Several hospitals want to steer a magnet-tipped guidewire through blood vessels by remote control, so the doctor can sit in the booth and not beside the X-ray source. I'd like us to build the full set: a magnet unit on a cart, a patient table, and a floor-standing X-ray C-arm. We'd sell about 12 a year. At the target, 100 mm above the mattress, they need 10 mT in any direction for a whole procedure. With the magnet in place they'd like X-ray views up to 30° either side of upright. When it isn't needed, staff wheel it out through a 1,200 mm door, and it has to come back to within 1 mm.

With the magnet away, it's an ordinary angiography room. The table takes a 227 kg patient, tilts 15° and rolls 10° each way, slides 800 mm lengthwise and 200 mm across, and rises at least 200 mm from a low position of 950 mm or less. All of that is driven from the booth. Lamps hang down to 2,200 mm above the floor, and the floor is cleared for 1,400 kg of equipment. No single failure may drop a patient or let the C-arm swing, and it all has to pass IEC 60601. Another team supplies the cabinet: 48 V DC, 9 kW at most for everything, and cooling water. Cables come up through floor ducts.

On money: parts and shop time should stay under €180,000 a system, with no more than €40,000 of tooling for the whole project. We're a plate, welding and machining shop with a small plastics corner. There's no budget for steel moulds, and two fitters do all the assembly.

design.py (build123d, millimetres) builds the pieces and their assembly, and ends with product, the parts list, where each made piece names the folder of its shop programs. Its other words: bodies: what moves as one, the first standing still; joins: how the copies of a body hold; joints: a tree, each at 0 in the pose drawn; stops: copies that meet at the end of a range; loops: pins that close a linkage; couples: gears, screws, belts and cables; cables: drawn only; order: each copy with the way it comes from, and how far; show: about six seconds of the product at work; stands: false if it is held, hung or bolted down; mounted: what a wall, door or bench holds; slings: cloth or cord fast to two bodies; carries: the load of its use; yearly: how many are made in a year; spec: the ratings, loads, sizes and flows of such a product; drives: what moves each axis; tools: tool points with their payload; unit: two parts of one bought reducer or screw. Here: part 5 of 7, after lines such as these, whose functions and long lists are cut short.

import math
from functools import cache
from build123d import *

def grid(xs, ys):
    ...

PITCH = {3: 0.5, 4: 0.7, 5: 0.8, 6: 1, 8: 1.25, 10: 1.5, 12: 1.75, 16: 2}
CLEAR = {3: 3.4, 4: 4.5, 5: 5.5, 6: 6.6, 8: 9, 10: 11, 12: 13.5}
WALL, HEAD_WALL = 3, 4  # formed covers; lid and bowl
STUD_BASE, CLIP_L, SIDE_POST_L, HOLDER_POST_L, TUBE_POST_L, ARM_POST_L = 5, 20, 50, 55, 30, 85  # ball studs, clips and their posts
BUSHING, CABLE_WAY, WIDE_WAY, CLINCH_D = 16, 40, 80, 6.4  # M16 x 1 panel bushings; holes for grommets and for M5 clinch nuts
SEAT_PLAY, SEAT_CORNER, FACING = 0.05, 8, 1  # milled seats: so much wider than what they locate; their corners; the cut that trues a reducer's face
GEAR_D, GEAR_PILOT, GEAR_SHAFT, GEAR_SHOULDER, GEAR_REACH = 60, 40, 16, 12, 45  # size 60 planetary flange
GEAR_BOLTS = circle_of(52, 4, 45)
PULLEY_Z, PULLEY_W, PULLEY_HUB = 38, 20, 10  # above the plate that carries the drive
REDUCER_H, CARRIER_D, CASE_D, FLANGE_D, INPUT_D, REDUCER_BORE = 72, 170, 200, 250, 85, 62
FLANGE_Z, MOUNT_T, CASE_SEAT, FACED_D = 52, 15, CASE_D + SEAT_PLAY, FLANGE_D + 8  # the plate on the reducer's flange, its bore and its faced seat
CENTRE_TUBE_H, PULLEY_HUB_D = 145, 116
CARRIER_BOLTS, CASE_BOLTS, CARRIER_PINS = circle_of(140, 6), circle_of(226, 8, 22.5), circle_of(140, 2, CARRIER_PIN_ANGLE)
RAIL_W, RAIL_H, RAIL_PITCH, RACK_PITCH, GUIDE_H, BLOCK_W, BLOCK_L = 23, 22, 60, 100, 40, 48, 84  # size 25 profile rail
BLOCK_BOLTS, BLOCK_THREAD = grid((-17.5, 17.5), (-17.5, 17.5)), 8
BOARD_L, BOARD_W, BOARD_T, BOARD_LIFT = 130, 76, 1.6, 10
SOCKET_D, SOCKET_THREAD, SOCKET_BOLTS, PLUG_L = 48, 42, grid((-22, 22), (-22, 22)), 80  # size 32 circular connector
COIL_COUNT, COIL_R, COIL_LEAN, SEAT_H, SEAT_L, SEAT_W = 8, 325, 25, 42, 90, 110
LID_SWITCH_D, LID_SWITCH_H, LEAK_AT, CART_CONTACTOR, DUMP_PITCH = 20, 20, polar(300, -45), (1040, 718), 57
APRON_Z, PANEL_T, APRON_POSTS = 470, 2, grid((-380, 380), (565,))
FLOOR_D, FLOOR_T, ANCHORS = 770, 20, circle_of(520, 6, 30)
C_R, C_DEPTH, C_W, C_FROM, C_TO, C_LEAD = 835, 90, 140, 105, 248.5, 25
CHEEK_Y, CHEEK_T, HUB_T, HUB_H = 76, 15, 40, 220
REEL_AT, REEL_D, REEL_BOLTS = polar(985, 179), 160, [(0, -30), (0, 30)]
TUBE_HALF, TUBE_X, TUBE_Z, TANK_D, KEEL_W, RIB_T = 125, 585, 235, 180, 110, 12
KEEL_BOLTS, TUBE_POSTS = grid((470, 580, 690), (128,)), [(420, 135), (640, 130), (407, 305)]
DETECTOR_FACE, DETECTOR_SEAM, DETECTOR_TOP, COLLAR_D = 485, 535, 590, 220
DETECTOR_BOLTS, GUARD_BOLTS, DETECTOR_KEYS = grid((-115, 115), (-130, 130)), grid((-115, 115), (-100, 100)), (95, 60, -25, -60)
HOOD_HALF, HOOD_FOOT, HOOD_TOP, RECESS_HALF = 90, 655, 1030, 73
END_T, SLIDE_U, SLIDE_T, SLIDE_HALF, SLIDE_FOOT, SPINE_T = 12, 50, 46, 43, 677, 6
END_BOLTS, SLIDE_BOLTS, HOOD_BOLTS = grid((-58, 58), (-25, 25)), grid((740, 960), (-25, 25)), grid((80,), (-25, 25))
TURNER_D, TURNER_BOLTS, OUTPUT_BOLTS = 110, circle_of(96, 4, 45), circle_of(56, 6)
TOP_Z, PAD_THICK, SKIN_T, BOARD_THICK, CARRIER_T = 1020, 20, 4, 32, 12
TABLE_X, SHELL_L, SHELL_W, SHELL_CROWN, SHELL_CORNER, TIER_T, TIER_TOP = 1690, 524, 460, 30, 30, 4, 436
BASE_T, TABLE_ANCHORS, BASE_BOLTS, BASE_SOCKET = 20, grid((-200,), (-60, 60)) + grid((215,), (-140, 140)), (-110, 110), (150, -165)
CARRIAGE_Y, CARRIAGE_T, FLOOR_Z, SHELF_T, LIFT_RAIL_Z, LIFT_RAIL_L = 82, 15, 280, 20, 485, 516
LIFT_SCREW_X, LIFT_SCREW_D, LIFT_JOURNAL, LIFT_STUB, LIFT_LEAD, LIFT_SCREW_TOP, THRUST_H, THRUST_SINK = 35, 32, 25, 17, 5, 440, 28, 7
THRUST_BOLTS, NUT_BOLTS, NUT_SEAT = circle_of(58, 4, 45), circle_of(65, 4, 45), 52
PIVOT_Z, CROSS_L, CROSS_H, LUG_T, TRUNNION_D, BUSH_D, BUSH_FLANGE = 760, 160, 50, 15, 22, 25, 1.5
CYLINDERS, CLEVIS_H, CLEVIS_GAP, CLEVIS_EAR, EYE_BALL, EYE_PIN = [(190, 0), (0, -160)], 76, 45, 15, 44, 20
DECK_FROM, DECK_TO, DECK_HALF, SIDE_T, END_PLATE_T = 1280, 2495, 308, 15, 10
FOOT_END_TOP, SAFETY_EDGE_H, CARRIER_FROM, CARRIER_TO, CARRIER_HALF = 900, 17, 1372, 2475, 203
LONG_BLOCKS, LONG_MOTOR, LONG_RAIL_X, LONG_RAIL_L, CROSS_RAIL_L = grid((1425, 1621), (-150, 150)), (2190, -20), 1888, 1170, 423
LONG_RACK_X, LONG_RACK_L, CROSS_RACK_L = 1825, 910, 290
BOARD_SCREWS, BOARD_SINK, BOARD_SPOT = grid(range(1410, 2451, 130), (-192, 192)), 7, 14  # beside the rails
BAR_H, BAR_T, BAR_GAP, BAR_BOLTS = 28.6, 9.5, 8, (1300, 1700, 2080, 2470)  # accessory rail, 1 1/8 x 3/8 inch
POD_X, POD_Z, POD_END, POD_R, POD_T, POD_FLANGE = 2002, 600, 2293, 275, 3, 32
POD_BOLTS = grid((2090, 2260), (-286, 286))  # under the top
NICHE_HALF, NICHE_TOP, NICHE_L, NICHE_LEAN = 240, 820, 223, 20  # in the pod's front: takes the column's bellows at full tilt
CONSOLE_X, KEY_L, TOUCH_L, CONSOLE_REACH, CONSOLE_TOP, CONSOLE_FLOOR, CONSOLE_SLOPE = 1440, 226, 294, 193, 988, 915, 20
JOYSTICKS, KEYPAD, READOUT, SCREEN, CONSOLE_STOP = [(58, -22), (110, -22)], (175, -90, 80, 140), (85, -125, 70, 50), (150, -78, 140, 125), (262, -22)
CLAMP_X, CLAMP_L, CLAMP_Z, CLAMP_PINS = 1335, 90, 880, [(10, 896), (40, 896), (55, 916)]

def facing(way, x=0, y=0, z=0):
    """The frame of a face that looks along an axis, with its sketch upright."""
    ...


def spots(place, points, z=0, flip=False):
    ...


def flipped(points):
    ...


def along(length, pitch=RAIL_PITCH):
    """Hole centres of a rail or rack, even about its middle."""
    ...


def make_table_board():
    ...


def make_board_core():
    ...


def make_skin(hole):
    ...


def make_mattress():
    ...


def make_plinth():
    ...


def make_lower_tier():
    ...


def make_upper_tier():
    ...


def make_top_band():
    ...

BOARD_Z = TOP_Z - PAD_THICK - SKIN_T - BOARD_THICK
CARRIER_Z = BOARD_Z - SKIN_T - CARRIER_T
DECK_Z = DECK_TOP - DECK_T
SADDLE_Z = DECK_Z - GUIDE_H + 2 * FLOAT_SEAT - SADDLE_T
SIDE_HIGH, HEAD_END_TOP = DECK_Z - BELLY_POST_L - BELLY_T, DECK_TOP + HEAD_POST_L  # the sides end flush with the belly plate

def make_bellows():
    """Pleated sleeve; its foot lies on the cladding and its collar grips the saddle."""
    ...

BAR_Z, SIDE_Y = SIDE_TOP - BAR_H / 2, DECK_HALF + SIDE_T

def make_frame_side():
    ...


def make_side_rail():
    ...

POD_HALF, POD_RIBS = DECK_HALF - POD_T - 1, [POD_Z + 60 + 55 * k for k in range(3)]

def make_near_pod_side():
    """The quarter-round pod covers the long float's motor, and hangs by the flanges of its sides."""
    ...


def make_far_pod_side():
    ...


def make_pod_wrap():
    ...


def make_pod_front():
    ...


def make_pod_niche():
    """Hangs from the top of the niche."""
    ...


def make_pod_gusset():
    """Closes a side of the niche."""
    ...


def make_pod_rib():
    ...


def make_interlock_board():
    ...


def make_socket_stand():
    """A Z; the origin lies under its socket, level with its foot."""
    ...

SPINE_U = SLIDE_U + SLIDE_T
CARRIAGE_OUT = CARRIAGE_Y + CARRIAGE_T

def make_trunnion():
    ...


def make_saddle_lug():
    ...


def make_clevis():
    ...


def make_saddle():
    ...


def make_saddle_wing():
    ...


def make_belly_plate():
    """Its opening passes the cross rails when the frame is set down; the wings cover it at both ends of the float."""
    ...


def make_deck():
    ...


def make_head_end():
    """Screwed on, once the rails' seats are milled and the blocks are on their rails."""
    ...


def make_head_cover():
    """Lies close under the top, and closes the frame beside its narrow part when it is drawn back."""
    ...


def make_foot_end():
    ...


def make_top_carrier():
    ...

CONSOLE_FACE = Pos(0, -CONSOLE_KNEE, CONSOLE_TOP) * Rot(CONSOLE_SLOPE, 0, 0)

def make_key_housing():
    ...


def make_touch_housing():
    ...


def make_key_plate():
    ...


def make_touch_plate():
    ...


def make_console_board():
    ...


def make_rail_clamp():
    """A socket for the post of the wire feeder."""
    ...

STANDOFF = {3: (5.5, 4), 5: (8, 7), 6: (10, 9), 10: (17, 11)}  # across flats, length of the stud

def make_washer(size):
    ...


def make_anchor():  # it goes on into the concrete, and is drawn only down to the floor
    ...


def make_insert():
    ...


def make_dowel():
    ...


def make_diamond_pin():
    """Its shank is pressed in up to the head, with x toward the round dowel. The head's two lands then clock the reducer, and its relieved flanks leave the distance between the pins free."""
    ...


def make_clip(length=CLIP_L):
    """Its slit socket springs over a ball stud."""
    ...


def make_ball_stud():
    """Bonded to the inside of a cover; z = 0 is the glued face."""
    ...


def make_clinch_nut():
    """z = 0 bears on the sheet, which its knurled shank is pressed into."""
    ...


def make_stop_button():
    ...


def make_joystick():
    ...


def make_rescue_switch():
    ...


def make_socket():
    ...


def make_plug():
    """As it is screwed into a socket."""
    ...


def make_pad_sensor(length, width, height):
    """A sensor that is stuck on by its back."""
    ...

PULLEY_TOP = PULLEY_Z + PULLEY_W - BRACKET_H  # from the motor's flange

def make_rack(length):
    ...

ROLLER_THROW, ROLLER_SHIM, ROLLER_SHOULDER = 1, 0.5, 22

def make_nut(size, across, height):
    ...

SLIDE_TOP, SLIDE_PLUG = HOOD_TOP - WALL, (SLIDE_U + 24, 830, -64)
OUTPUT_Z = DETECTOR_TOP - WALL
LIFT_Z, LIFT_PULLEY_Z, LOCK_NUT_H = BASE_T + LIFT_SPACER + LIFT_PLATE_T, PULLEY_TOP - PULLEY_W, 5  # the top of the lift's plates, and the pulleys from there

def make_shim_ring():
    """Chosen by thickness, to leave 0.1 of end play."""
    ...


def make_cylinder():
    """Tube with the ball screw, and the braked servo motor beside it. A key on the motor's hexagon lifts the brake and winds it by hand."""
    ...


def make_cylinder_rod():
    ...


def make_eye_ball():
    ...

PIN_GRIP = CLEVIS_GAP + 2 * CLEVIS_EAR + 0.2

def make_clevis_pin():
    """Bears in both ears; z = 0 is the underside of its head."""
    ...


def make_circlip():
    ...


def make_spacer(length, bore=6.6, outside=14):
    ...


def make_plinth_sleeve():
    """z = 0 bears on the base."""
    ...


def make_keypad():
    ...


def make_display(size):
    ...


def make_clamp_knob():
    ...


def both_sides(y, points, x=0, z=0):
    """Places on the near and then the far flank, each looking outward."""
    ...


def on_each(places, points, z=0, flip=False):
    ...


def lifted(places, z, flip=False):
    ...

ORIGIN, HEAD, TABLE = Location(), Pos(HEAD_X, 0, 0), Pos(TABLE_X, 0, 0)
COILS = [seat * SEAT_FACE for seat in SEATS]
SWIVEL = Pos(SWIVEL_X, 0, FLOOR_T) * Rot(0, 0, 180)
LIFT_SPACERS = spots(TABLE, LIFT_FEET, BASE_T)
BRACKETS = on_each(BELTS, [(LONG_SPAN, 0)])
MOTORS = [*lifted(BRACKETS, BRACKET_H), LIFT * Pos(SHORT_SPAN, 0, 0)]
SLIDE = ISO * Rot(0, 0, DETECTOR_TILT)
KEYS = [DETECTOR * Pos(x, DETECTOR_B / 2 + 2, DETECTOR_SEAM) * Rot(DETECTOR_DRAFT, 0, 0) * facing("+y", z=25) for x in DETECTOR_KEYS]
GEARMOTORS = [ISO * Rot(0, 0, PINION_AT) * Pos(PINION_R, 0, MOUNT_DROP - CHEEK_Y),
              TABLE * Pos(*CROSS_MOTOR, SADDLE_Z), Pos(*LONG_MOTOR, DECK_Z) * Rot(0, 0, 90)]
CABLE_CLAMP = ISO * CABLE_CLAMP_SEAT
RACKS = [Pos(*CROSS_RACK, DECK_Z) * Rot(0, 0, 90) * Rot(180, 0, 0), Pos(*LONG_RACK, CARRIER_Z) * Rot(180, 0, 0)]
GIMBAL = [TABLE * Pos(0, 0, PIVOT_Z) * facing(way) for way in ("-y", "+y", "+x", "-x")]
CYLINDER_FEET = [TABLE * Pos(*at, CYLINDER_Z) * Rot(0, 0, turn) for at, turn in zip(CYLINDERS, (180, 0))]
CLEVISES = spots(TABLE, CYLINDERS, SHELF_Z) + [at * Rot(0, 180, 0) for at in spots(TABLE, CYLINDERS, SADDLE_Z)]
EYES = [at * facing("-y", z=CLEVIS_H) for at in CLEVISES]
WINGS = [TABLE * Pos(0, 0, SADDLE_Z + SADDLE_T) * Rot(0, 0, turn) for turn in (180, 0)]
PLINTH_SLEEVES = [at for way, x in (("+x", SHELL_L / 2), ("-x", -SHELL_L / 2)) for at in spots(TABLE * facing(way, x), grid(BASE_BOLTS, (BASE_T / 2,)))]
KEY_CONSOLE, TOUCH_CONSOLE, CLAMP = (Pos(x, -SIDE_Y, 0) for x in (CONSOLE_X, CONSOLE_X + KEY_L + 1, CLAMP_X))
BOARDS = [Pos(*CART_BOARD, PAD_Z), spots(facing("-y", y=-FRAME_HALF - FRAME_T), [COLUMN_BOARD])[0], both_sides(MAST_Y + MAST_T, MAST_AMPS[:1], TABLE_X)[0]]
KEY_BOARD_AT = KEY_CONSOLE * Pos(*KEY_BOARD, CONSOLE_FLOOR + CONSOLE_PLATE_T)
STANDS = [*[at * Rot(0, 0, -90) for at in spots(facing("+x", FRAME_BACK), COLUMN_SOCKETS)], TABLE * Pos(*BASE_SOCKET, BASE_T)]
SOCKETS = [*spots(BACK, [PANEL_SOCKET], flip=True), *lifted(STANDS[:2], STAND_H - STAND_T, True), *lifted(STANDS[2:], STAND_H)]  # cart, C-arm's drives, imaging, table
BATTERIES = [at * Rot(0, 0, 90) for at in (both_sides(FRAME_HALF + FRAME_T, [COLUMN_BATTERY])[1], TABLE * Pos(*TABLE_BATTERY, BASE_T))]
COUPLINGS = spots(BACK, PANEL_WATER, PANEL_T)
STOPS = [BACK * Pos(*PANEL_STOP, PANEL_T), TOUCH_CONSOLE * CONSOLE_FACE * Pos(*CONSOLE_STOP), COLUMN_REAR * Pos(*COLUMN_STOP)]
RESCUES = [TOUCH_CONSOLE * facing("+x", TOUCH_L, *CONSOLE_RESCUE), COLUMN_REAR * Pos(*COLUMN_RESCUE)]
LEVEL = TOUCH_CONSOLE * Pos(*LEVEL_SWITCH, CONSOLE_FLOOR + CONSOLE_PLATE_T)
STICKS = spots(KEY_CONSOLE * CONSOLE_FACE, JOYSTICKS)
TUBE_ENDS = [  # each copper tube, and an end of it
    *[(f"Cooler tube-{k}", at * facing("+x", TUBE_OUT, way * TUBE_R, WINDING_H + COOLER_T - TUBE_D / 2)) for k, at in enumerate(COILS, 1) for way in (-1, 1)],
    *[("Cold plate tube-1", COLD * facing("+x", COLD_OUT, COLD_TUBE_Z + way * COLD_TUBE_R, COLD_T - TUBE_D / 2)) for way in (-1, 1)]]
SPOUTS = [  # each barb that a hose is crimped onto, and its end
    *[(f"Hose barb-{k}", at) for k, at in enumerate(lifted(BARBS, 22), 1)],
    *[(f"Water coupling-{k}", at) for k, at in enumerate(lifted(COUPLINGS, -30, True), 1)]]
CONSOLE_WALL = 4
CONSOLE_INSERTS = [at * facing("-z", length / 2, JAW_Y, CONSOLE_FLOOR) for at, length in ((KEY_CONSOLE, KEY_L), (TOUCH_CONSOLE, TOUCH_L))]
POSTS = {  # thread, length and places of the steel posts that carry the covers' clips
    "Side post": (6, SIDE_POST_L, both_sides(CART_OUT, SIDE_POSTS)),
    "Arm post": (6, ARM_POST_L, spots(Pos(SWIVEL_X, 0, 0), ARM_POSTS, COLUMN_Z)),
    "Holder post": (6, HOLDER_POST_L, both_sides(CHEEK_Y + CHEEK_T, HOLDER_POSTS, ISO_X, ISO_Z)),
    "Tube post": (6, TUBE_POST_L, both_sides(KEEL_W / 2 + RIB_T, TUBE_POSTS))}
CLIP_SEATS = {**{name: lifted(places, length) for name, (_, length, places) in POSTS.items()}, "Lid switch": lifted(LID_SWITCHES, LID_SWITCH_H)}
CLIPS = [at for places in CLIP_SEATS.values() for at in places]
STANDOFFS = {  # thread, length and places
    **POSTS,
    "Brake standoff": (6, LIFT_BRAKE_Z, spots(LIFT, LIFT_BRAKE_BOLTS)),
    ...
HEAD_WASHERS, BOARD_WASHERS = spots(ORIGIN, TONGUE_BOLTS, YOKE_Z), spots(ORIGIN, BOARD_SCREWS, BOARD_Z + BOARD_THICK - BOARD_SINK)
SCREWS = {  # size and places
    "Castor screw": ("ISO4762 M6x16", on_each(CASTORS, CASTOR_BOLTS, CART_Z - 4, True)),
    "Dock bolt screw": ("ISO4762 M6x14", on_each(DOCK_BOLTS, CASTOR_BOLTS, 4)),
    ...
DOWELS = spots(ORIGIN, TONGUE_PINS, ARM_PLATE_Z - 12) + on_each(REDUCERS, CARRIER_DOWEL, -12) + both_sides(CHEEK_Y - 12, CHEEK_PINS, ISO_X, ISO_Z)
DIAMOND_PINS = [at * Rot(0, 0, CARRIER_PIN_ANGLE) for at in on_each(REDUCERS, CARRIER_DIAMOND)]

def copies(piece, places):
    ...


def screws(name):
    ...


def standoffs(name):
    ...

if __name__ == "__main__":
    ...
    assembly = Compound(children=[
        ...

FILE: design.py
        *copies(make_shim_ring(), lifted(GIMBAL, CROSS_L / 2 + BUSH_FLANGE)),  # Shim ring
        *copies(make_trunnion(), lifted(GIMBAL, CARRIAGE_OUT)),  # Trunnion
        *copies(make_saddle_lug(), lifted(GIMBAL[2:], CARRIAGE_Y)),  # Saddle lug
        *copies(make_clevis(), CLEVISES),  # Clevis
        *copies(make_cylinder(), CYLINDER_FEET),  # Cylinder case
        *copies(make_cylinder_rod(), CYLINDER_FEET),  # Cylinder rod
        *copies(make_eye_ball(), EYES),  # Eye ball
        *copies(make_clevis_pin(), lifted(EYES, CLEVIS_GAP / 2 + CLEVIS_EAR)),  # Clevis pin
        *copies(make_circlip(), lifted(EYES, CLEVIS_GAP / 2 + CLEVIS_EAR - PIN_GRIP - 0.05, True)),  # Circlip
        TABLE * Pos(0, 0, SADDLE_Z) * make_saddle(),  # Saddle-1
        *copies(make_saddle_wing(), WINGS),  # Saddle wing
        TABLE * make_plinth(),  # Plinth-1
        *copies(make_plinth_sleeve(), PLINTH_SLEEVES),  # Plinth sleeve
        TABLE * make_lower_tier(),  # Lower tier-1
        TABLE * make_upper_tier(),  # Upper tier-1
        TABLE * make_top_band(),  # Top band-1
        TABLE * Pos(0, 0, TIER_TOP) * make_bellows(),  # Bellows-1
        Pos(0, 0, DECK_Z) * make_deck(),  # Deck-1
        *copies(make_frame_side(), [facing("-y", y=-DECK_HALF), facing("-y", y=SIDE_Y)]),  # Frame side
        Pos(0, 0, SIDE_HIGH) * make_belly_plate(),  # Belly plate-1
        facing("-x", DECK_FROM) * make_head_end(),  # Head end-1
        Pos(0, 0, HEAD_END_TOP) * make_head_cover(),  # Head cover-1
        facing("+x", DECK_TO) * make_foot_end(),  # Foot end-1
        Pos(DECK_TO + END_PLATE_T / 2, 0, FOOT_END_TOP) * make_pad_sensor(END_PLATE_T, 2 * DECK_HALF - 10, SAFETY_EDGE_H),  # Safety edge-1
        facing("-y", y=-POD_HALF) * make_near_pod_side(),  # Near pod side-1
        facing("+y", y=POD_HALF) * make_far_pod_side(),  # Far pod side-1
        *copies(make_clinch_nut(), spots(ORIGIN, POD_BOLTS, DECK_Z - POD_T, True)),  # Clinch nut
        facing("-y") * make_pod_wrap(),  # Pod wrap-1
        facing("+x", POD_X) * make_pod_front(),  # Pod front-1
        Pos(POD_X, 0, NICHE_TOP) * Rot(0, -NICHE_LEAN, 0) * facing("+x") * make_pod_niche(),  # Pod niche-1
        *copies(make_pod_gusset(), [facing("-y", y=-NICHE_HALF), facing("-y", y=NICHE_HALF + POD_T)]),  # Pod gusset
        *copies(make_pod_rib(), on_each([facing("-y", y=-NICHE_HALF), facing("-y", y=POD_HALF)], grid((POD_X,), POD_RIBS))),  # Pod rib
        *copies(make_spacer(BAR_GAP), both_sides(SIDE_Y, grid(BAR_BOLTS, (BAR_Z,)))),  # Rail spacer
        *copies(make_side_rail(), [facing("-y", 0, -SIDE_Y - BAR_GAP, BAR_Z), facing("-y", 0, SIDE_Y + BAR_GAP, BAR_Z) * Rot(180, 0, 0)]),  # Side rail
        RACKS[0] * make_rack(CROSS_RACK_L),  # Cross rack-1
        RACKS[1] * make_rack(LONG_RACK_L),  # Long rack-1
        Pos(0, 0, CARRIER_Z) * make_top_carrier(),  # Top carrier-1
        Pos(0, 0, BOARD_Z - SKIN_T) * make_skin(CLEAR[6]),  # Lower skin-1
        Pos(0, 0, BOARD_Z) * make_table_board(),  # Table board-1
        Pos(0, 0, BOARD_Z) * make_board_core(),  # Board core-1
        Pos(0, 0, BOARD_Z + BOARD_THICK) * make_skin(BOARD_SPOT),  # Upper skin-1
        Pos(0, 0, TOP_Z - PAD_THICK) * make_mattress(),  # Mattress-1
        KEY_CONSOLE * make_key_housing(),  # Key housing-1
        TOUCH_CONSOLE * make_touch_housing(),  # Touch housing-1
        KEY_CONSOLE * Pos(0, 0, CONSOLE_FLOOR) * make_key_plate(),  # Key plate-1
        TOUCH_CONSOLE * Pos(0, 0, CONSOLE_FLOOR) * make_touch_plate(),  # Touch plate-1
        KEY_BOARD_AT * Pos(0, 0, BOARD_LIFT) * make_console_board(),  # Console board-1
        KEY_CONSOLE * CONSOLE_FACE * Pos(*KEYPAD[:2], -1) * make_keypad(),  # Keypad-1
        KEY_CONSOLE * CONSOLE_FACE * Pos(*READOUT[:2], -1) * make_display(READOUT),  # Readout-1
        TOUCH_CONSOLE * CONSOLE_FACE * Pos(*SCREEN[:2], -1) * make_display(SCREEN),  # Touch screen-1
        *copies(make_joystick(), STICKS),  # Joystick
        *copies(make_stop_button(), STOPS),  # Stop button
        *copies(make_rescue_switch(), RESCUES),  # Rescue switch
        LEVEL * make_pad_sensor(30, 20, 10),  # Level switch-1
        *copies(make_nut(BUSHING, 20, 5), lifted(COUPLINGS + STOPS[:1], -PANEL_T, True) + lifted(STOPS[1:2] + STICKS, -CONSOLE_WALL, True) + lifted(STOPS[2:] + RESCUES, -WALL, True)),  # Panel nut
        CLAMP * make_rail_clamp(),  # Rail clamp-1
        CLAMP * facing("-y", CLAMP_L - 18, -44, BAR_Z) * make_clamp_knob(),  # Clamp knob-1
        *copies(make_interlock_board(), lifted(BOARDS, BOARD_LIFT)),  # Interlock board
        *copies(make_socket(), SOCKETS),  # Supply socket
        *copies(make_plug(), SOCKETS[1:]),  # Supply plug
        *copies(make_socket_stand(), STANDS),  # Socket stand
        *copies(make_dowel(), DOWELS),  # Dowel
        *copies(make_diamond_pin(), DIAMOND_PINS),  # Diamond pin
        *copies(make_washer(12), HEAD_WASHERS),  # Head washer
        *copies(make_washer(8), lifted(LIFT_SPACERS, LIFT_Z - BASE_T)),  # Lift plate washer
        *copies(make_washer(6), BOARD_WASHERS),  # Table board washer
        *copies(make_insert(), CONSOLE_INSERTS),  # Insert
        *copies(make_ball_stud(), lifted(CLIPS, CLIP_L + STUD_BASE)),  # Ball stud
        *copies(make_clip(), CLIPS),  # Clip
        *standoffs("Side post"),  # Side post
        *standoffs("Arm post"),  # Arm post
        *standoffs("Holder post"),  # Holder post
        *standoffs("Tube post"),  # Tube post
        *standoffs("Brake standoff"),  # Brake standoff
        *standoffs("Slip ring stay"),  # Slip ring stay
        *standoffs("Grip standoff"),  # Grip standoff
        *standoffs("Belly standoff"),  # Belly standoff
        *standoffs("Head standoff"),  # Head standoff
        *standoffs("Bowl standoff"),  # Bowl standoff
        *standoffs("Apron standoff"),  # Apron standoff
        *standoffs("Turntable standoff"),  # Turntable standoff
        *standoffs("Board standoff"),  # Board standoff
        *screws("Castor screw"),  # Castor screw
        *screws("Dock bolt screw"),  # Dock bolt screw
        *screws("Seat screw"),  # Seat screw
        *screws("Pillar screw"),  # Pillar screw
        *screws("Head screw"),  # Head screw
        *screws("Core screw"),  # Core screw
        *screws("Cold plate screw"),  # Cold plate screw
        *screws("Manifold screw"),  # Manifold screw
        *screws("Drive screw"),  # Drive screw
        *screws("Battery screw"),  # Battery screw
        *screws("Sensor screw"),  # Sensor screw
        *screws("Bulkhead screw"),  # Bulkhead screw
        *screws("Board screw"),  # Board screw
        *screws("Socket screw"),  # Socket screw
        *screws("Stand screw"),  # Stand screw
        *screws("Inlet screw"),  # Inlet screw
        *copies(make_nut(4, 7, 3.2), spots(SOCKETS[0], SOCKET_BOLTS, 4)),  # Inlet nut
        *screws("Grip screw"),  # Grip screw
        *screws("Bowl screw"),  # Bowl screw
        *screws("Apron screw"),  # Apron screw
        *screws("Panel screw"),  # Panel screw
        *copies(make_anchor(), spots(SWIVEL, ANCHORS) + spots(TABLE, TABLE_ANCHORS, BASE_T)),  # Floor anchor
        *screws("Turntable screw"),  # Turntable screw
        *screws("Carrier screw"),  # Carrier screw
        *screws("Case screw"),  # Case screw
        *screws("Pulley set screw"),  # Pulley set screw
        *screws("Neck brake screw"),  # Neck brake screw
        *screws("Lift brake screw"),  # Lift brake screw
        *screws("Stay screw"),  # Stay screw
        *screws("Motor screw"),  # Motor screw
        *screws("Pulley screw"),  # Pulley screw
        *screws("Bracket screw"),  # Bracket screw
        *screws("Column cover screw"),  # Column cover screw
        *screws("Cheek screw"),  # Cheek screw
        *screws("Tie screw"),  # Tie screw
        *screws("Mount screw"),  # Mount screw
        *screws("Reel screw"),  # Reel screw
        *screws("Cable clamp screw"),  # Cable clamp screw
        *screws("Gearmotor screw"),  # Gearmotor screw
        *screws("Saddle motor screw"),  # Saddle motor screw
        *screws("Deck motor screw"),  # Deck motor screw
        *screws("Pinion screw"),  # Pinion screw
        *screws("Pinion guard screw"),  # Pinion guard screw
        *screws("Orbit rack screw"),  # Orbit rack screw
        *screws("Tube screw"),  # Tube screw
        *screws("End plate screw"),  # End plate screw
        *screws("Slide screw"),  # Slide screw
        *screws("Turner screw"),  # Turner screw
        *screws("Output screw"),  # Output screw
        *screws("Detector screw"),  # Detector screw
        *screws("Guard screw"),  # Guard screw
        *screws("Hood screw"),  # Hood screw
        *screws("Foot screw"),  # Foot screw
        *screws("Web screw"),  # Web screw
        *screws("Lift plate screw"),  # Lift plate screw
        *screws("Thrust screw"),  # Thrust screw
        *screws("Nut screw"),  # Nut screw
        *screws("Lift rail screw"),  # Lift rail screw
        *screws("Long rail screw"),  # Long rail screw
        *screws("Guide screw"),  # Guide screw
        *screws("Saddle guide screw"),  # Saddle guide screw
        *screws("Top guide screw"),  # Top guide screw
        *screws("Clevis screw"),  # Clevis screw
        *screws("Trunnion screw"),  # Trunnion screw
        *screws("Lug screw"),  # Lug screw
        *screws("Plinth screw"),  # Plinth screw
        *screws("Wing screw"),  # Wing screw
        *screws("Belly screw"),  # Belly screw
        *screws("Head cover screw"),  # Head cover screw
        *screws("Head end screw"),  # Head end screw
        *screws("Deck screw"),  # Deck screw
        *screws("Pod screw"),  # Pod screw
        *screws("Side rail screw"),  # Side rail screw
        *screws("Long rack screw"),  # Long rack screw
        *screws("Table board screw"),  # Table board screw
        *screws("Console plate screw"),  # Console plate screw
        *screws("Console set screw"),  # Console set screw
    ])


# ======== The product
WHITE, BLUE, BLACK, GREY = "#ecebe7 paint", "#a5d3ea", "black plastic", "#b9babb paint"
STEEL, ALUMINIUM = "mild steel S235", "aluminium 6061-T6"


def made(material, finish, *names):
    return {name: {"folder": name.lower().replace(" ", "_"), "material": material, "finish": finish} for name in names}


def bought(what, finish, material, grams, threads=(), **more):
    return {"bought": what, "finish": finish, "material": material, "grams": grams, **({"threads": list(threads)} if threads else {}), **more}


def thread(size, face, points, depth, male=False, pitch=None):
    """Threads that run from a face into the part."""
    return [{"male": male, "d": size, "pitch": pitch or PITCH[size], "from": list(at.position), "to": list((at * Pos(0, 0, -depth)).position)} for at in spots(face, points)]


MIDDLE = [(0, 0)]
REDUCER = "hollow-shaft cycloidal reducer 119:1, 980 N m, with main bearings, seals and centre tube"
MOTOR = "servo motor 48 V 750 W 3000 rpm with brake and absolute encoder"
GEARMOTOR = "right-angle servo gearmotor 48 V 400 W 50:1 with brake and absolute encoder"
INLINE_GEARMOTOR = "inline planetary servo gearmotor 48 V 400 W 50:1 with brake and absolute encoder"
RACK_SET = "rack and pinion set, module 2, 40 teeth"
SLIDE_UNIT = "ball screw slide actuator, stroke 165, with 48 V 100 W servo motor, brake and absolute encoder"
TURNER = "hollow strain wave servo actuator 48 V 50 W 100:1 with brake, absolute encoder and a slip ring for 24 V and Gigabit Ethernet in its bore"
CYLINDER = "electric cylinder actuator 48 V 750 W, 20 kN rated and 30 kN peak, stroke 135, with brake, manual override, absolute encoder and spherical eyes"
BALL_SCREW, THRUST = "ball screw 32 x 5 with flanged nut", "flanged axial angular-contact bearing 25 x 75 x 28, sealed"
CASTOR = "low-height swivel castor 65 mm, 250 kg, with brake"
DOCK_BOLT = "foot-operated floor locking bolt 20 mm, stroke 30, with 24 V position switch"
NECK_BRAKE, LIFT_BRAKE = "flat spring-applied brake 24 V 14 W, 12 N m, bore 90, with speed sensor", "flat spring-applied brake 24 V 12 W, 8 N m, bore 25, with speed sensor"
SLIP_RING = "slip ring with bearings: 15 power rings to 25 A, 18 signal rings and Gigabit Ethernet"
RACE = "hard stainless spring steel strip 16 x 2, cut to length"
BUSHED = thread(BUSHING, ORIGIN, MIDDLE, 12, True, 1)

pieces = {
    **made(STEEL, WHITE, "Cart side", "Low beam", "High beam", "Beam pad", "Castor pad", "Dock arm", "Floor plate"),
    **made(STEEL, GREY, "Arm plate", "Front plate", "Column side", "Column tie", "Table base", "Mast side", "Far mast side", "Mast web", "Carriage side", "Far carriage side",
           "Carriage web", "Carriage floor", "Nut plate"),
    **made(STEEL, "nickel", "Yoke", "Coil seat", "Core"),
    **made(STEEL, "zinc steel", "Motor bracket", "Detector bracket", "Saddle lug", "Clevis", "Gimbal cross", "Socket stand", "Motor plate"),
    **made("structural steel S355", "zinc steel", "Bearing plate"),
    **made("alloy steel 42CrMo4", "blackened steel", "Trunnion"),
    **made("steel DC01", WHITE, "Back panel"),
    **made(ALUMINIUM, "aluminium", "Yoke arm", "Cooler", "Cold plate", "Lid pillar", "Holder hub", "Cheek", "Cheek tie", "Gear mount", "Detector plate"),
    **made("structural steel S355", GREY, "Saddle"),
    **made(ALUMINIUM, WHITE, "C", "End plate", "Tube rib", "Deck", "Frame side", "Head end", "Foot end", "Top carrier"),
    **made(ALUMINIUM, "#9c9ea0 paint", "Grip"),
    **made("aluminium 6063-T6", WHITE, "Pod rib", "Side rail", "Rail clamp"),
    **made("aluminium 5052-H32", WHITE, "Apron", "Turntable cover", "Key plate", "Touch plate", "Near pod side", "Far pod side", "Pod wrap", "Pod front", "Pod niche", "Pod gusset",
           "Belly plate", "Head cover"),
    **made("aluminium 5052-H32", "black paint", "Saddle wing"),
    **made("aluminium 5052-H32", "aluminium", "Bulkhead"),
    **made("brass C360", "brass", "Manifold"),
    **made("copper", "copper", "Cooler tube", "Cold plate tube"),
    **made("ABS V0", WHITE, "Lid", "Bowl", "Near side cover", "Far side cover", "Arm cover", "Near column front", "Far column front", "Column back", "Near holder cover", "Far holder cover",
           "Near tube cover", "Far tube cover", "Detector cover", "Detector guard", "Plinth", "Lower tier", "Upper tier", "Top band"),
    **made("PETG", WHITE, "Hood"),
    **made("PA12", WHITE, "Key housing", "Touch housing"),
    **made("ABS V0", BLACK, "Window"),
    **made("phenolic laminate", BLUE + " paint", "Table board"),
    **made("foam", BLUE + " plastic", "Mattress"),
    **made("foam", "white plastic", "Board core"),
    **made("stainless steel 304", "steel", "Dock plate"),
    **made("stainless spring steel 301", "steel", "Side race"),
    **made("PA12", "grey plastic", "Pinion guard"),
    **made("FR4", "green", "Interlock board", "Console board"),
    **made(ALUMINIUM, WHITE, "Cable clamp"),
    **{name: bought("carbon-fibre laminate sheet 4 mm, E 70 GPa lengthwise, cut to size", BLUE + " paint", "carbon fibre", 8000) for name in ("Lower skin", "Upper skin")},
    "Castor fork": bought(CASTOR, "zinc steel", "steel", 550),
    "Castor wheel": bought(CASTOR, BLACK, "PA6", 110),
    "Dock bolt case": bought(DOCK_BOLT, "zinc steel", "steel", 800),
    "Dock bolt": bought(DOCK_BOLT, "steel", "steel", 650),
    "Dock anchor": bought("countersunk sleeve anchor for concrete, 8 x 60", "steel", "stainless steel 316", 7),
    "Winding": bought("potted coil winding, 165 turns of 4 mm square copper, 35 A steady and 50 A peak, with thermistor", "copper", "copper", 10500),
    "Coil drive": bought("sealed four-quadrant current drive 48 V 50 A, IP65, with hard-wired enable input", "dark grey paint", "aluminium", 350),
    "Servo drive": bought("servo drive 48 V 25 A, 60 A peak, with brake output, second encoder input, safe torque off, and enable, creep and brake release inputs", "dark grey paint", "aluminium", 350),
    "Contactor": bought("two-pole DC contactor 48 V 50 A, coil 24 V 3 W, with mirror contact", BLACK, "PA6", 380),
    "Shunt regulator": bought("sealed self-powered shunt regulator with dump resistor, clamps at 56 V, 250 A peak, 600 J", "aluminium", "aluminium", 400),
    "Standby battery": bought("DC standby unit 48 V 10 A and 24 V 5 A, LiFePO4 100 Wh, with charger, fuse, cell protection and thermistor", "dark grey paint", "aluminium", 1700),
    "Cart sensor": bought("ultrasonic proximity switch 24 V, window 200 to 450, output on while it is empty", BLACK, "PBT-GF30", 25),
    "Level switch": bought("self-adhesive tilt switch 24 V 1 A, closed within 2 degrees of level", BLACK, "ABS", 10),
    "Lid switch": bought("force switch 24 V, trips at 40 N, overload stop 2 kN, M6 male and female", "steel", "stainless steel 304", 40,
                         thread(6, ORIGIN, MIDDLE, 9, True) + thread(6, Pos(0, 0, LID_SWITCH_H), MIDDLE, 12)),
    "Leak sensor": bought("self-adhesive water leak sensor 24 V", BLACK, "ABS", 12),
    "Leak tape": bought("self-adhesive water leak sensing tape 24 V, 2 m", BLACK, "PET", 45),
    "Guard sensor": bought("capacitive proximity sensor frame 24 V with driven shield, range 50", BLACK, "ABS", 120),
    "Cover sensor": bought("self-adhesive capacitive proximity sensor foil 24 V with driven shield, range 50", BLACK, "PET", 14),
    "Safety edge": bought("self-adhesive safety edge 10 x 17, 24 V, normally closed", "#c9c9c7 plastic", "rubber EPDM", 90),
    "Tube fitting": bought("compression fitting for 8 mm copper tube, 16 bar, with olive, support sleeve and crimped hose barb", "brass", "brass", 26),
    "Hose barb": bought("hose barb M8 for 8 mm hose, with captive EPDM O-ring", "brass", "brass", 9, thread(8, ORIGIN, MIDDLE, 8, True)),
    "Manifold plug": bought("hexagon socket plug M12 with captive EPDM O-ring", "brass", "brass", 14, thread(12, ORIGIN, MIDDLE, 11, True)),
    "Hose ferrule": bought("crimp ferrule on the end of an 8 x 11 EPDM hose, 10 bar", "steel", "stainless steel 304", 3),
    "Water coupling": bought("bulkhead quick coupling M16 x 1 with shut-off valve and hose barb", "chrome", "brass", 70, BUSHED),
    "Reducer carrier": bought(REDUCER, "steel", "steel", 9300, thread(REDUCER_BORE, Pos(0, 0, CENTRE_TUBE_H), MIDDLE, 14, pitch=1.5)),
    "Reducer case": bought(REDUCER, "blackened steel", "steel", 7000, thread(10, Pos(0, 0, FLANGE_Z + FACING), CASE_BOLTS, 20)),
    "Reducer input": bought(REDUCER, "steel", "steel", 2700),
    "Reducer pulley": bought("toothed pulley HTD 5M, 72 teeth, bore 85", "aluminium", "aluminium", 380, thread(6, facing("-x", -PULLEY_HUB_D / 2), [(0, PULLEY_W + PULLEY_HUB / 2)], 11)),
    "Neck brake stator": bought(NECK_BRAKE, "blackened steel", "steel", 2600),
    "Neck brake disc": bought(NECK_BRAKE, "steel", "steel", 800),
    "Lift brake stator": bought(LIFT_BRAKE, "blackened steel", "steel", 1700),
    "Lift brake disc": bought(LIFT_BRAKE, "steel", "steel", 300),
    "Slip ring stator": bought(SLIP_RING, "aluminium", "aluminium", 1300),
    "Slip ring rotor": bought(SLIP_RING, "steel", "aluminium", 900, thread(REDUCER_BORE, Pos(0, 0, CENTRE_TUBE_H), MIDDLE, 12, True, 1.5)),
    "Screw pulley": bought("toothed pulley HTD 5M, 72 teeth, bore 17", "aluminium", "aluminium", 520),
    "Motor pulley": bought("toothed pulley HTD 5M, 24 teeth, bore 19", "steel", "steel", 130),
    "Motor stator": bought(MOTOR, "black paint", "aluminium", 2400),
    "Motor rotor": bought(MOTOR, "steel", "steel", 1000, thread(6, facing("-z", z=PULLEY_TOP - 16), MIDDLE, 15)),
    "Long belt": bought("toothed belt HTD 1175-5M-15", "black rubber", "rubber", 70),
    "Short belt": bought("toothed belt HTD 575-5M-15", "black rubber", "rubber", 35),
    "Roller": bought("combined stud track roller 30 mm, M12 x 1.5, sealed, with eccentric collar and adjustable end roller", "steel", "steel", 115,
                     thread(12, Pos(ROLLER_THROW, 0, 1 - CHEEK_T), MIDDLE, 11, True, 1.5)),
    "Roller shim": bought("shim washer DIN 988, 15 x 22, thickness chosen at assembly", "steel", "steel", 1),
    "Roller nut": bought("self-locking flat nut M12 x 1.5", "zinc steel", "steel", 12, thread(12, Pos(0, 0, 8), MIDDLE, 8, pitch=1.5)),
    "Wiper": bought("acetal glide 28 x 20 with M6 stud", "white plastic", "acetal (POM)", 20, thread(6, ORIGIN, MIDDLE, 12, True)),
    "Gearmotor case": bought(GEARMOTOR, "black paint", "aluminium", 3000, thread(5, ORIGIN, GEAR_BOLTS, 12)),
    "Gearmotor shaft": bought(GEARMOTOR, "steel", "steel", 500, thread(5, Pos(0, 0, GEAR_REACH - 5), MIDDLE, 15)),
    "Inline gearmotor case": bought(INLINE_GEARMOTOR, "black paint", "aluminium", 2200, thread(5, ORIGIN, GEAR_BOLTS, 12)),
    "Inline gearmotor shaft": bought(INLINE_GEARMOTOR, "steel", "steel", 500, thread(5, Pos(0, 0, GEAR_REACH - 5), MIDDLE, 15)),
    "Pinion": bought(RACK_SET, "steel", "steel", 780),
    "Orbit rack": bought(RACK_SET, "#e2e2e0 paint", "steel", 6800),
    "Inner race": bought(RACE, "steel", "stainless spring steel 301", 520),
    "Outer race": bought(RACE, "steel", "stainless spring steel 301", 540),
    "Cross rack": bought(RACK_SET, "steel", "steel", 1300, thread(6, facing("-z"), along(CROSS_RACK_L, RACK_PITCH), 14)),
    "Long rack": bought(RACK_SET, "steel", "steel", 4200, thread(6, facing("-z"), along(LONG_RACK_L, RACK_PITCH), 14)),
    "Cable reel": bought("spring cable reel 2.2 m, pull 30 to 60 N, with a slip ring for power, signals and Gigabit Ethernet", BLACK, "PA6", 1500, thread(6, facing("-z"), REEL_BOLTS, 12)),
    "X-ray source": bought("X-ray monoblock 48 V, 125 kV 5 kW pulsed, with capacitor store, 300 W oil cooler and fans, tracking collimator, exposure enable input and junction box", GREY, "aluminium", 33500,
                           thread(8, facing("-y", -TUBE_X, -KEEL_W / 2), KEEL_BOLTS, 18) + thread(8, facing("+y", -TUBE_X, KEEL_W / 2), flipped(KEEL_BOLTS), 18)),
    "Slide profile": bought(SLIDE_UNIT, "#dcdcda paint", "aluminium", 3200, thread(5, facing("+x", SPINE_U), SLIDE_BOLTS, 7.5) + thread(5, facing("+y", y=SLIDE_TOP), flipped(HOOD_BOLTS), 11)),
    "Slide carriage": bought(SLIDE_UNIT, "#dcdcda paint", "aluminium", 1100, thread(6, facing("-x", C_LEAD + END_T, C_R), END_BOLTS, 10)),
    "Turner case": bought(TURNER, "black paint", "aluminium", 1100, thread(5, Pos(0, 0, HOOD_FOOT), TURNER_BOLTS, 12)),
    "Turner output": bought(TURNER, "steel", "steel", 700, thread(5, facing("-z", z=OUTPUT_Z), OUTPUT_BOLTS, 11)),
    "Flat detector": bought("dynamic flat X-ray detector 24 V 40 W, 210 x 210 field, with Gigabit Ethernet", "dark grey paint", "aluminium", 8000, thread(5, facing("-z", z=DETECTOR_FACE + WALL), GUARD_BOLTS, 10)),
    "Detector key": bought("self-adhesive membrane key", "#c9c9c7 plastic", "PET", 1, flexible=True),
    "Thrust outer ring": bought(THRUST, "steel", "steel", 550),
    "Thrust inner ring": bought(THRUST, "steel", "steel", 170),
    "Lock nut": bought("self-locking slotted nut M17 x 1", "blackened steel", "steel", 14, thread(LIFT_STUB, Pos(0, 0, LOCK_NUT_H), MIDDLE, LOCK_NUT_H, pitch=1)),
    "Ball screw": bought(BALL_SCREW, "steel", "steel", 2300, thread(LIFT_STUB, Pos(0, 0, LIFT_PULLEY_Z + 2), MIDDLE, LOCK_NUT_H + 4, True, 1)),
    "Ball nut": bought(BALL_SCREW, "steel", "steel", 850, thread(8, ORIGIN, NUT_BOLTS, 12)),
    "Lift rail": bought("profile rail, size 25, counterbored", "steel", "steel", 1650),
    "Cross rail": bought("profile rail, size 25, tapped from below", "steel", "steel", 1400, thread(6, facing("-z"), along(CROSS_RAIL_L), 13)),
    "Long rail": bought("profile rail, size 25, counterbored", "steel", "steel", 3750),
    "Guide block": bought("linear ball guide block, size 25, with wipers", "steel", "steel", 510, thread(6, Pos(0, 0, GUIDE_H), BLOCK_BOLTS, BLOCK_THREAD)),
    "Buffer": bought("polyurethane end stop 20 x 25 with M6 stud", BLACK, "PA6", 11, thread(6, ORIGIN, MIDDLE, 9, True)),
    "Bush": bought("flanged self-lubricating bronze bush 22 x 25 x 26.5", "bronze", "phosphor bronze", 32),
    "Shim ring": bought("shim washer DIN 988, 22 x 32", "steel", "steel", 1),
    "Cylinder case": bought(CYLINDER, "dark grey paint", "aluminium", 8000),
    "Cylinder rod": bought(CYLINDER, "chrome", "steel", 1700),
    "Eye ball": bought(CYLINDER, "steel", "steel", 250),

    "Clevis pin": bought("hardened and ground clevis pin 20 x 81, with head and circlip groove", "blackened steel", "steel", 225),
    "Circlip": bought("circlip DIN 471, 20 x 1.2", "blackened steel", "spring steel", 2),
    "Bellows": bought("pleated column bellows of coated fabric", "black rubber", "fabric", 1500),
    "Grommet": bought("snap-in cable grommet for a 40 mm hole", BLACK, "PA6", 5),
    "Deck grommet": bought("snap-in cable grommet for a 40 mm hole in 20 mm plate", BLACK, "PA6", 6),
    "Wide grommet": bought("snap-in cable grommet for an 80 mm hole", BLACK, "PA6", 10),
    "Beam grommet": bought("rubber cable grommet for a 16 mm hole in 4 mm plate", "black rubber", "rubber EPDM", 1.3),
    "Side grommet": bought("rubber cable grommet for a 16 mm hole in 12 mm plate", "black rubber", "rubber EPDM", 2.3),
    "Column grommet": bought("rubber cable grommet for a 40 mm hole in 10 mm plate", "black rubber", "rubber EPDM", 6),
    "Clinch nut": bought("self-clinching nut M5, knurled shank", "zinc steel", "steel", 2, thread(5, Pos(0, 0, 4), MIDDLE, 6.2)),
    "Rail spacer": bought("spacer sleeve 14 x 6.6 x 8", "aluminium", "aluminium", 3),
    "Lift spacer": bought("spacer sleeve 20 x 8.4 x 25", "zinc steel", "steel", 50),
    "Plinth sleeve": bought("flanged spacer sleeve 8 x 5.3 x 7", "nickel", "brass", 3),
    "Web shim": bought("laminated shim strip 15 x 1, peels in steps of 0.05, cut to length", "steel", "stainless steel 304", 60),
    "Keypad": bought("self-adhesive membrane keypad, 15 keys", "#e2e2e0 plastic", "PET", 20),
    "Readout": bought("OLED display module 5 V", "#8d9094 plastic", "glass", 20),
    "Touch screen": bought("touch display module 5 V 3 W", "#4a4d52 plastic", "glass", 120),
    "Joystick": bought("two-channel Hall-effect joystick 5 V, outputs 0.5 to 4.5 V, with a dead-man contact 24 V in its knob, M16 x 1", "#a9aaac plastic", "PA6", 30, BUSHED),
    "Stop button": bought("two-channel emergency stop button 24 V, M16 x 1", "#c8504a plastic", "PA6", 20, BUSHED),
    "Rescue switch": bought("three-pole rotary switch 24 V 2 A, springs back to the middle from both sides, M16 x 1", "#e0b828 plastic", "PA6", 22, BUSHED),
    "Panel nut": bought("panel nut M16 x 1", "nickel", "brass", 6, thread(BUSHING, Pos(0, 0, 5), MIDDLE, 5, pitch=1)),
    "Clamp knob": bought("knob screw M8", "#c9c9c7 plastic", "steel", 30, thread(8, ORIGIN, MIDDLE, 44 - BAR_GAP - BAR_T, True)),
    "Supply socket": bought("keyed circular connector, size 32, power and signal", "nickel", "aluminium", 180, thread(SOCKET_THREAD, Pos(0, 0, -4), MIDDLE, 14, pitch=1.5)),
    "Supply plug": bought("keyed circular cable plug, size 32, with coupling ring and cord grip", "nickel", "aluminium", 240, thread(SOCKET_THREAD, Pos(0, 0, -7), MIDDLE, 11, True, 1.5)),
    "Floor anchor": bought("wedge anchor for concrete, 12 x 120, with nut", "zinc steel", "steel", 45),
    "Inlet nut": {"bought": "ISO4032 M4"},
    "Insert": {"bought": "INSERT M6x12"},
    "Dowel": {"bought": "ISO2338 8x24"},
    "Diamond pin": bought("hardened and ground diamond locating pin, press-fit shank 6 x 12, head 7.9 x 12", "steel", "steel", 6),
    "Head washer": {"bought": "ISO7089 M12"},
    "Lift plate washer": {"bought": "ISO7089 M8"},
    "Table board washer": {"bought": "ISO7089 M6"},
    "Ball stud": bought("bonding ball stud 8 mm of a snap fastener", "white plastic", "ABS", 3),
    "Clip": bought("snap fastener clip with M6 stud, 60 N to release", "white plastic", "acetal (POM)", 4, thread(6, ORIGIN, MIDDLE, 10, True)),
    **{name: bought(f"hexagon standoff M{size} x {length}, male and female", "zinc steel", "steel", round(0.006 * STANDOFF[size][0] ** 2 * length),
                    thread(size, ORIGIN, MIDDLE, STANDOFF[size][1], True) + thread(size, Pos(0, 0, length), MIDDLE, min(length - 2, 20))) for name, (size, length, _) in STANDOFFS.items()},
    # Screws that carry a drive, guide or frame are class 10.9; all that go into metal are set with medium thread locker.
    **{name: {"bought": size} for name, (size, _) in SCREWS.items()}}
for name in ("Bowl screw", "Apron screw", "Panel screw", "Column cover screw", "End plate screw", "Guard screw", "Hood screw", "Plinth screw", "Head end screw", "Side rail screw", "Orbit rack screw",
             "Cable clamp screw"):
    pieces[name]["finish"] = WHITE

bodies = {"floor": []}
X, Y, Z, BACKWARD, NEAR, DOWN = [1, 0, 0], [0, 1, 0], [0, 0, 1], [-1, 0, 0], [0, -1, 0], [0, 0, -1]


def direction(place, way=(0, 0, 1)):
    return [round(v, 5) + 0.0 for v in (place * Pos(*way)).position - place.position]


def each(name, first=1, last=None):
    return [f"{name}-{k}" for k in range(first, (last or first) + 1)]


def put(body, names, way=None, travel=100, **more):
    """A step of the order; it also says which body the copies belong to."""
    bodies.setdefault(body, []).extend(names)
    return {"put": names, **({"from": way, "travel": travel} if way else {}), **more}


def unit(parts, way, travel=100, **more):
    """The parts of one bought unit, each with its body."""
    for body, name in parts:
        bodies.setdefault(body, []).append(name)
    return {"put": [name for _, name in parts], **({"from": way, "travel": travel} if way else {}), **more}


def group(name, steps, way, travel, **more):
    return [{"group": name, "steps": steps}, {"put": ["@" + name], **({"from": way, "travel": travel} if way else {}), **more}]


def screw_in(body, name, first=1, last=None):
    """Screws, posts or standoffs, one step for each direction."""
    places = {**SCREWS, **STANDOFFS}[name][-1]
    travel = float(SCREWS[name][0].split("x")[-1]) + 2 if name in SCREWS else 100 if name == "Arm post" else 12  # the arm's posts come in over the swivel's brake
    steps = {}
    for k in range(first, (last or len(places)) + 1):
        steps.setdefault(tuple(direction(places[k - 1])), []).append(f"{name}-{k}")
    return [put(body, names, list(way), travel) for way, names in steps.items()]


joins = []


def join(how, first, *others):
    joins.extend([first, other, how] for other in others)


def snap_on(body, cover, name, first, last, travel, sensors=()):
    """Ball studs and sensors are bonded into a cover, which then snaps into the clips on its posts."""
    way = direction(CLIP_SEATS[name][first - 1])
    before = CLIPS.index(CLIP_SEATS[name][0])
    studs, clips = (each(part, before + first, before + last) for part in ("Ball stud", "Clip"))
    join("glue", cover, *studs, *sensors)
    for stud, clip in zip(studs, clips):
        join("snap", stud, clip)
    posts = screw_in(body, name, first, last) if name in POSTS else []
    return [*posts, put(body, clips, way, 12), *group(cover, [put(body, [cover]), put(body, [*studs, *sensors], [-v for v in way], travel)], way, travel)]


def belt_drive(k, body, rotor, belt_name, travel):
    """Motor, mount and small pulley go in as one."""
    up, lift = direction(MOTORS[k - 1]), k > len(BRACKETS)
    bolts = [put(body, each("Lift plate washer", 5, 8), Z, 10), *screw_in(body, "Lift plate screw", 5, 8)] if lift else screw_in(body, "Bracket screw", 4 * k - 3, 4 * k)
    return [*group(f"motor {k}", [
        put(body, ["Motor plate-1"] if lift else each("Motor bracket", k)), unit([(body, f"Motor stator-{k}"), (rotor, f"Motor rotor-{k}")], up, 40), *screw_in(body, "Motor screw", 4 * k - 3, 4 * k),
        put(rotor, each("Motor pulley", k), [-v for v in up], 70), *screw_in(rotor, "Pulley screw", k, k)], up, travel), *bolts,
        put(body, [belt_name], in_place="wound")]


def gear_drive(k, body, shaft, bolts, name="Gearmotor", copy=1):
    up = direction(GEARMOTORS[k - 1])
    return [unit([(body, f"{name} case-{copy}"), (shaft, f"{name} shaft-{copy}")], [-v for v in up], 130),
            *screw_in(body, *bolts), put(shaft, each("Pinion", k), up, 50), *screw_in(shaft, "Pinion screw", k, k)]


def battery_on(body, k):
    return [put(body, each("Standby battery", k), direction(BATTERIES[k - 1]), 60), *screw_in(body, "Battery screw", 4 * k - 3, 4 * k)]


def board_on(body, k, name, way):
    return [*screw_in(body, "Board standoff", 4 * k - 3, 4 * k), put(body, [name], way, 40), *screw_in(body, "Board screw", 4 * k - 3, 4 * k)]


def socket_on(body, k, travel):
    """Socket and stand go in as one."""
    back = direction(SOCKETS[k])
    return [*group(f"socket {k}", [put(body, each("Socket stand", k)), put(body, each("Supply socket", k + 1), back, 30), *screw_in(body, "Socket screw", 4 * k - 3, 4 * k)], direction(STANDS[k - 1]), travel),
            *screw_in(body, "Stand screw", 2 * k - 1, 2 * k), put(body, each("Supply plug", k), [-v for v in back], 15)]


ALONG, OUTWARD = direction(SLIDE, X), direction(SLIDE, Y)
INWARD, FACE = [-v for v in OUTWARD], direction(CONSOLE_FACE)
UNDER = [-v for v in FACE]
RACE_NAMES = ("Side race", "Inner race", "Outer race")

c_arm = [
    put("floor", ["Floor plate-1"]), put("floor", each("Floor anchor", 1, 6), Z, 120),
    put("floor", ["Dowel-3", "Diamond pin-1"], Z, 30), *screw_in("floor", "Turntable standoff"),
    unit([("floor", "Reducer carrier-1"), ("column", "Reducer case-1"), ("swivel input", "Reducer input-1")], Z), *screw_in("floor", "Carrier screw", 1, 6),
    *group("column frame", [put("column", ["Arm plate-1"]), put("column", ["Front plate-1"], Z), put("column", ["Column side-1"], NEAR), put("column", ["Column side-2"], Y),
                            put("column", each("Column tie", 1, 2), BACKWARD), *socket_on("column", 1, 40), *socket_on("column", 2, 40)], Z, 160),
    put("floor", ["Turntable cover-1"], NEAR, 320), put("floor", ["Turntable cover-2"], Y, 320), *screw_in("floor", "Turntable screw"),
    *screw_in("column", "Case screw", 1, 8), unit([("column", "Neck brake stator-1"), ("swivel input", "Neck brake disc-1")], Z), *screw_in("column", "Neck brake screw", 1, 4),
    put("swivel input", ["Reducer pulley-1"], Z), *screw_in("swivel input", "Pulley set screw", 1, 1),
    *belt_drive(1, "column", "swivel rotor", "Long belt-1", 1000),
    unit([("holder", "Reducer carrier-2"), ("column", "Reducer case-2"), ("propeller input", "Reducer input-2")], X, 150), *screw_in("column", "Case screw", 9, 16),
    put("column", each("Servo drive", 1, 5), NEAR, 50), *screw_in("column", "Drive screw", 17, 26), *board_on("column", 2, "Interlock board-2", NEAR),
    put("column", ["Column grommet-1"], NEAR, 20), put("column", ["Column grommet-2"], Y, 20), put("column", ["Contactor-2"], Y, 50), *screw_in("column", "Drive screw", 39, 40), *battery_on("column", 1),
    *group("hub", [put("holder", ["Holder hub-1"]), put("holder", ["Dowel-4", "Diamond pin-2"], BACKWARD, 30), put("holder", each("Dowel", 5, 6), NEAR, 30), put("holder", each("Dowel", 7, 8), Y, 30)], X, 60),
    *screw_in("holder", "Carrier screw", 7, 12), unit([("column", "Neck brake stator-2"), ("propeller input", "Neck brake disc-2")], BACKWARD, 350), *screw_in("column", "Neck brake screw", 5, 8),
    put("propeller input", ["Reducer pulley-2"], BACKWARD, 330), *screw_in("propeller input", "Pulley set screw", 2, 2),
    *belt_drive(2, "column", "propeller rotor", "Long belt-2", 380),
    *screw_in("column", "Slip ring stay"), unit([("column", "Slip ring stator-1"), ("holder", "Slip ring rotor-1")], BACKWARD, 300), *screw_in("column", "Stay screw"),
    *group("column back", [put("column", ["Column back-1"]), put("column", ["Stop button-3", "Rescue switch-2"], BACKWARD, 40), put("column", ["Panel nut-7", "Panel nut-9"], X, 40)], BACKWARD, 200),
    put("column", ["Near column front-1"], NEAR, 220), put("column", ["Far column front-1"], Y, 220), *screw_in("column", "Column cover screw"), *snap_on("column", "Arm cover-1", "Arm post", 1, 4, 150),
    *group("far cheek", [put("holder", ["Cheek-2"]), put("holder", each("Roller shim", 5, 8), NEAR, 10), put("holder", each("Roller", 5, 8) + each("Wiper", 3, 4), NEAR, 30), put("holder", each("Roller nut", 5, 8), Y, 15),
                         put("holder", ["Gear mount-1", *each("Cheek tie", 1, 2)], NEAR), *screw_in("holder", "Mount screw"), *screw_in("holder", "Tie screw", 7, 12),
                         *gear_drive(1, "holder", "orbit pinion", ("Gearmotor screw", 1, 4)), put("holder", ["Cable reel-1"], NEAR), *screw_in("holder", "Reel screw")], Y, 150),
    *screw_in("holder", "Cheek screw", 4, 6),
    *group("arc", [put("arc", ["C-1"]), put("arc", ["End plate-1"], ALONG), put("arc", each("Tube rib", 1, 2), X), put("arc", ["Orbit rack-1"], BACKWARD), *screw_in("arc", "Orbit rack screw"),
                   *[put("arc", each(name, k), way, 30) for k, way in ((1, NEAR), (2, Y)) for name in RACE_NAMES]], NEAR, 200),
    *group("near cheek", [put("holder", ["Cheek-1"]), put("holder", each("Roller shim", 1, 4), Y, 10), put("holder", each("Roller", 1, 4) + each("Wiper", 1, 2), Y, 30),
                          put("holder", each("Roller nut", 1, 4), NEAR, 15)], NEAR, 100),
    *screw_in("holder", "Cheek screw", 1, 3), *screw_in("holder", "Tie screw", 1, 6),
    *snap_on("holder", "Near holder cover-1", "Holder post", 1, 4, 200), *snap_on("holder", "Far holder cover-1", "Holder post", 5, 8, 200),
    put("arc", ["X-ray source-1"], Z), *screw_in("arc", "Tube screw"),
    put("arc", ["Cable clamp-1"], direction(CABLE_CLAMP), 20), *screw_in("arc", "Cable clamp screw"),
    *snap_on("arc", "Near tube cover-1", "Tube post", 1, 3, 150, ["Cover sensor-1"]), *snap_on("arc", "Far tube cover-1", "Tube post", 4, 6, 150, ["Cover sensor-2"]),
    unit([("arc", "Slide carriage-1"), ("detector slide", "Slide profile-1")], ALONG), *screw_in("arc", "End plate screw"),
    put("detector slide", ["Detector bracket-1"], ALONG), *screw_in("detector slide", "Slide screw"),
    unit([("detector slide", "Turner case-1"), ("detector", "Turner output-1")], INWARD), *screw_in("detector slide", "Turner screw"),
    *group("detector cover", [put("detector", ["Detector cover-1"]), put("detector", ["Detector plate-1"], INWARD), put("detector", each("Detector key", 1, len(KEYS)), NEAR, 20)], INWARD, 100),
    *screw_in("detector", "Output screw"), put("detector", ["Flat detector-1"], INWARD), *screw_in("detector", "Detector screw"),
    *group("guard", [put("detector", ["Detector guard-1"]), put("detector", ["Guard sensor-1"], OUTWARD, 60)], INWARD, 100), *screw_in("detector", "Guard screw"),
    put("detector slide", ["Hood-1"], OUTWARD, 400), *screw_in("detector slide", "Hood screw")]
join("weld", "Arm plate-1", "Front plate-1", "Column side-1", "Column side-2")
for side in (1, 2):
    join("weld", f"Column side-{side}", "Front plate-1", "Column tie-1", "Column tie-2")
    join("snap", f"Column side-{side}", f"Column grommet-{side}")
join("weld", "C-1", "End plate-1", "Tube rib-1", "Tube rib-2")
join("press", "Floor plate-1", "Dowel-3", "Diamond pin-1")
join("glue", "C-1", *[copy for name in RACE_NAMES for copy in each(name, 1, 2)])
join("press", "Holder hub-1", *each("Dowel", 4, 8), "Diamond pin-2")
join("glue", "Detector guard-1", "Guard sensor-1")
join("glue", "Detector cover-1", "Detector plate-1", *each("Detector key", 1, len(KEYS)))


def hose_ends(tube):
    steps = []
    for part, ends in (("Hose ferrule", SPOUTS), ("Tube fitting", TUBE_ENDS)):
        for k, (name, at) in enumerate(ends, 1):
            if name == tube:
                join("crimp", tube, f"{part}-{k}")
                steps.append(put("floor", each(part, k), direction(at), 20))
    return steps


def coil(k):
    """Two windings with the cooler between them are stacked with heat-conducting epoxy, and the core clamps them to the seat."""
    axis, upper = direction(COILS[k - 1]), f"Winding-{k + COIL_COUNT}"
    join("glue", f"Cooler-{k}", f"Cooler tube-{k}", f"Winding-{k}", upper)
    join("glue", f"Coil seat-{k}", f"Winding-{k}")
    return [*group(f"coil {k}", [put("floor", each("Winding", k)), put("floor", each("Cooler", k), axis, 40), put("floor", each("Cooler tube", k), axis, 40), *hose_ends(f"Cooler tube-{k}"),
                                 put("floor", [upper], axis, 40), put("floor", each("Core", k), axis, 210)], None, 0, path=[[12 * v for v in axis], [0, 0, 300]]), *screw_in("floor", "Core screw", k, k)]


cart = group("cart", [
    put("floor", ["Cart side-1"]), put("floor", ["Low beam-1", "High beam-1"], Y), put("floor", ["Cart side-2"], Y), put("floor", ["Beam pad-1"], Z),
    put("floor", ["Castor pad-1", "Castor pad-3"], NEAR), put("floor", ["Castor pad-2", "Castor pad-4"], Y), put("floor", each("Dock arm", 1, 2), X), put("floor", each("Castor pad", 5, 6), X),
    put("floor", each("Beam grommet", 1, 2), DOWN, 10), put("floor", each("Side grommet", 1, 2), NEAR, 20),
    put("floor", ["Contactor-1", *each("Shunt regulator", 1, 2)], Y, 60), *screw_in("floor", "Drive screw", 37, 38), *screw_in("floor", "Drive screw", 41, 44),
    *[unit([("floor", f"Castor fork-{k}"), ("floor", f"Castor wheel-{k}")], DOWN, 40) for k in range(1, 5)], *screw_in("floor", "Castor screw"),
    *screw_in("floor", "Apron standoff"), *group("apron", [put("floor", ["Apron-1"]), put("floor", ["Leak tape-1"], Z, 20)], BACKWARD, 220), *screw_in("floor", "Apron screw"),
    put("floor", each("Dowel", 1, 2), Z, 30),
    *group("yoke", [put("floor", ["Yoke arm-1"]), put("floor", ["Yoke-1"], Z), put("floor", each("Coil seat", 1, COIL_COUNT), Z), *screw_in("floor", "Seat screw"),
                    put("floor", each("Lid pillar", 1, 4), Z), *screw_in("floor", "Pillar screw"), put("floor", each("Lid switch", 1, 4), Z, 12), *screw_in("floor", "Bowl standoff")], Z, 220),
    put("floor", each("Head washer", 1, 6), Z, 20), *screw_in("floor", "Head screw"), *board_on("floor", 1, "Interlock board-1", Z),
    *[step for k in (1, 2) for step in group(f"manifold {k}", [put("floor", each("Manifold", k)), put("floor", each("Manifold plug", k), NEAR, 15), put("floor", each("Hose barb", 3 * k - 2, 3 * k), Z, 20)], Z, 200)],
    *screw_in("floor", "Manifold screw"), *[step for name in each("Hose barb", 1, 6) for step in hose_ends(name)],
    put("floor", ["Leak sensor-2"], Z, 60), put("floor", ["Bulkhead-1"], Z, 200), *screw_in("floor", "Bulkhead screw"),
    *[step for k in range(1, COIL_COUNT + 1) for step in coil(k)],
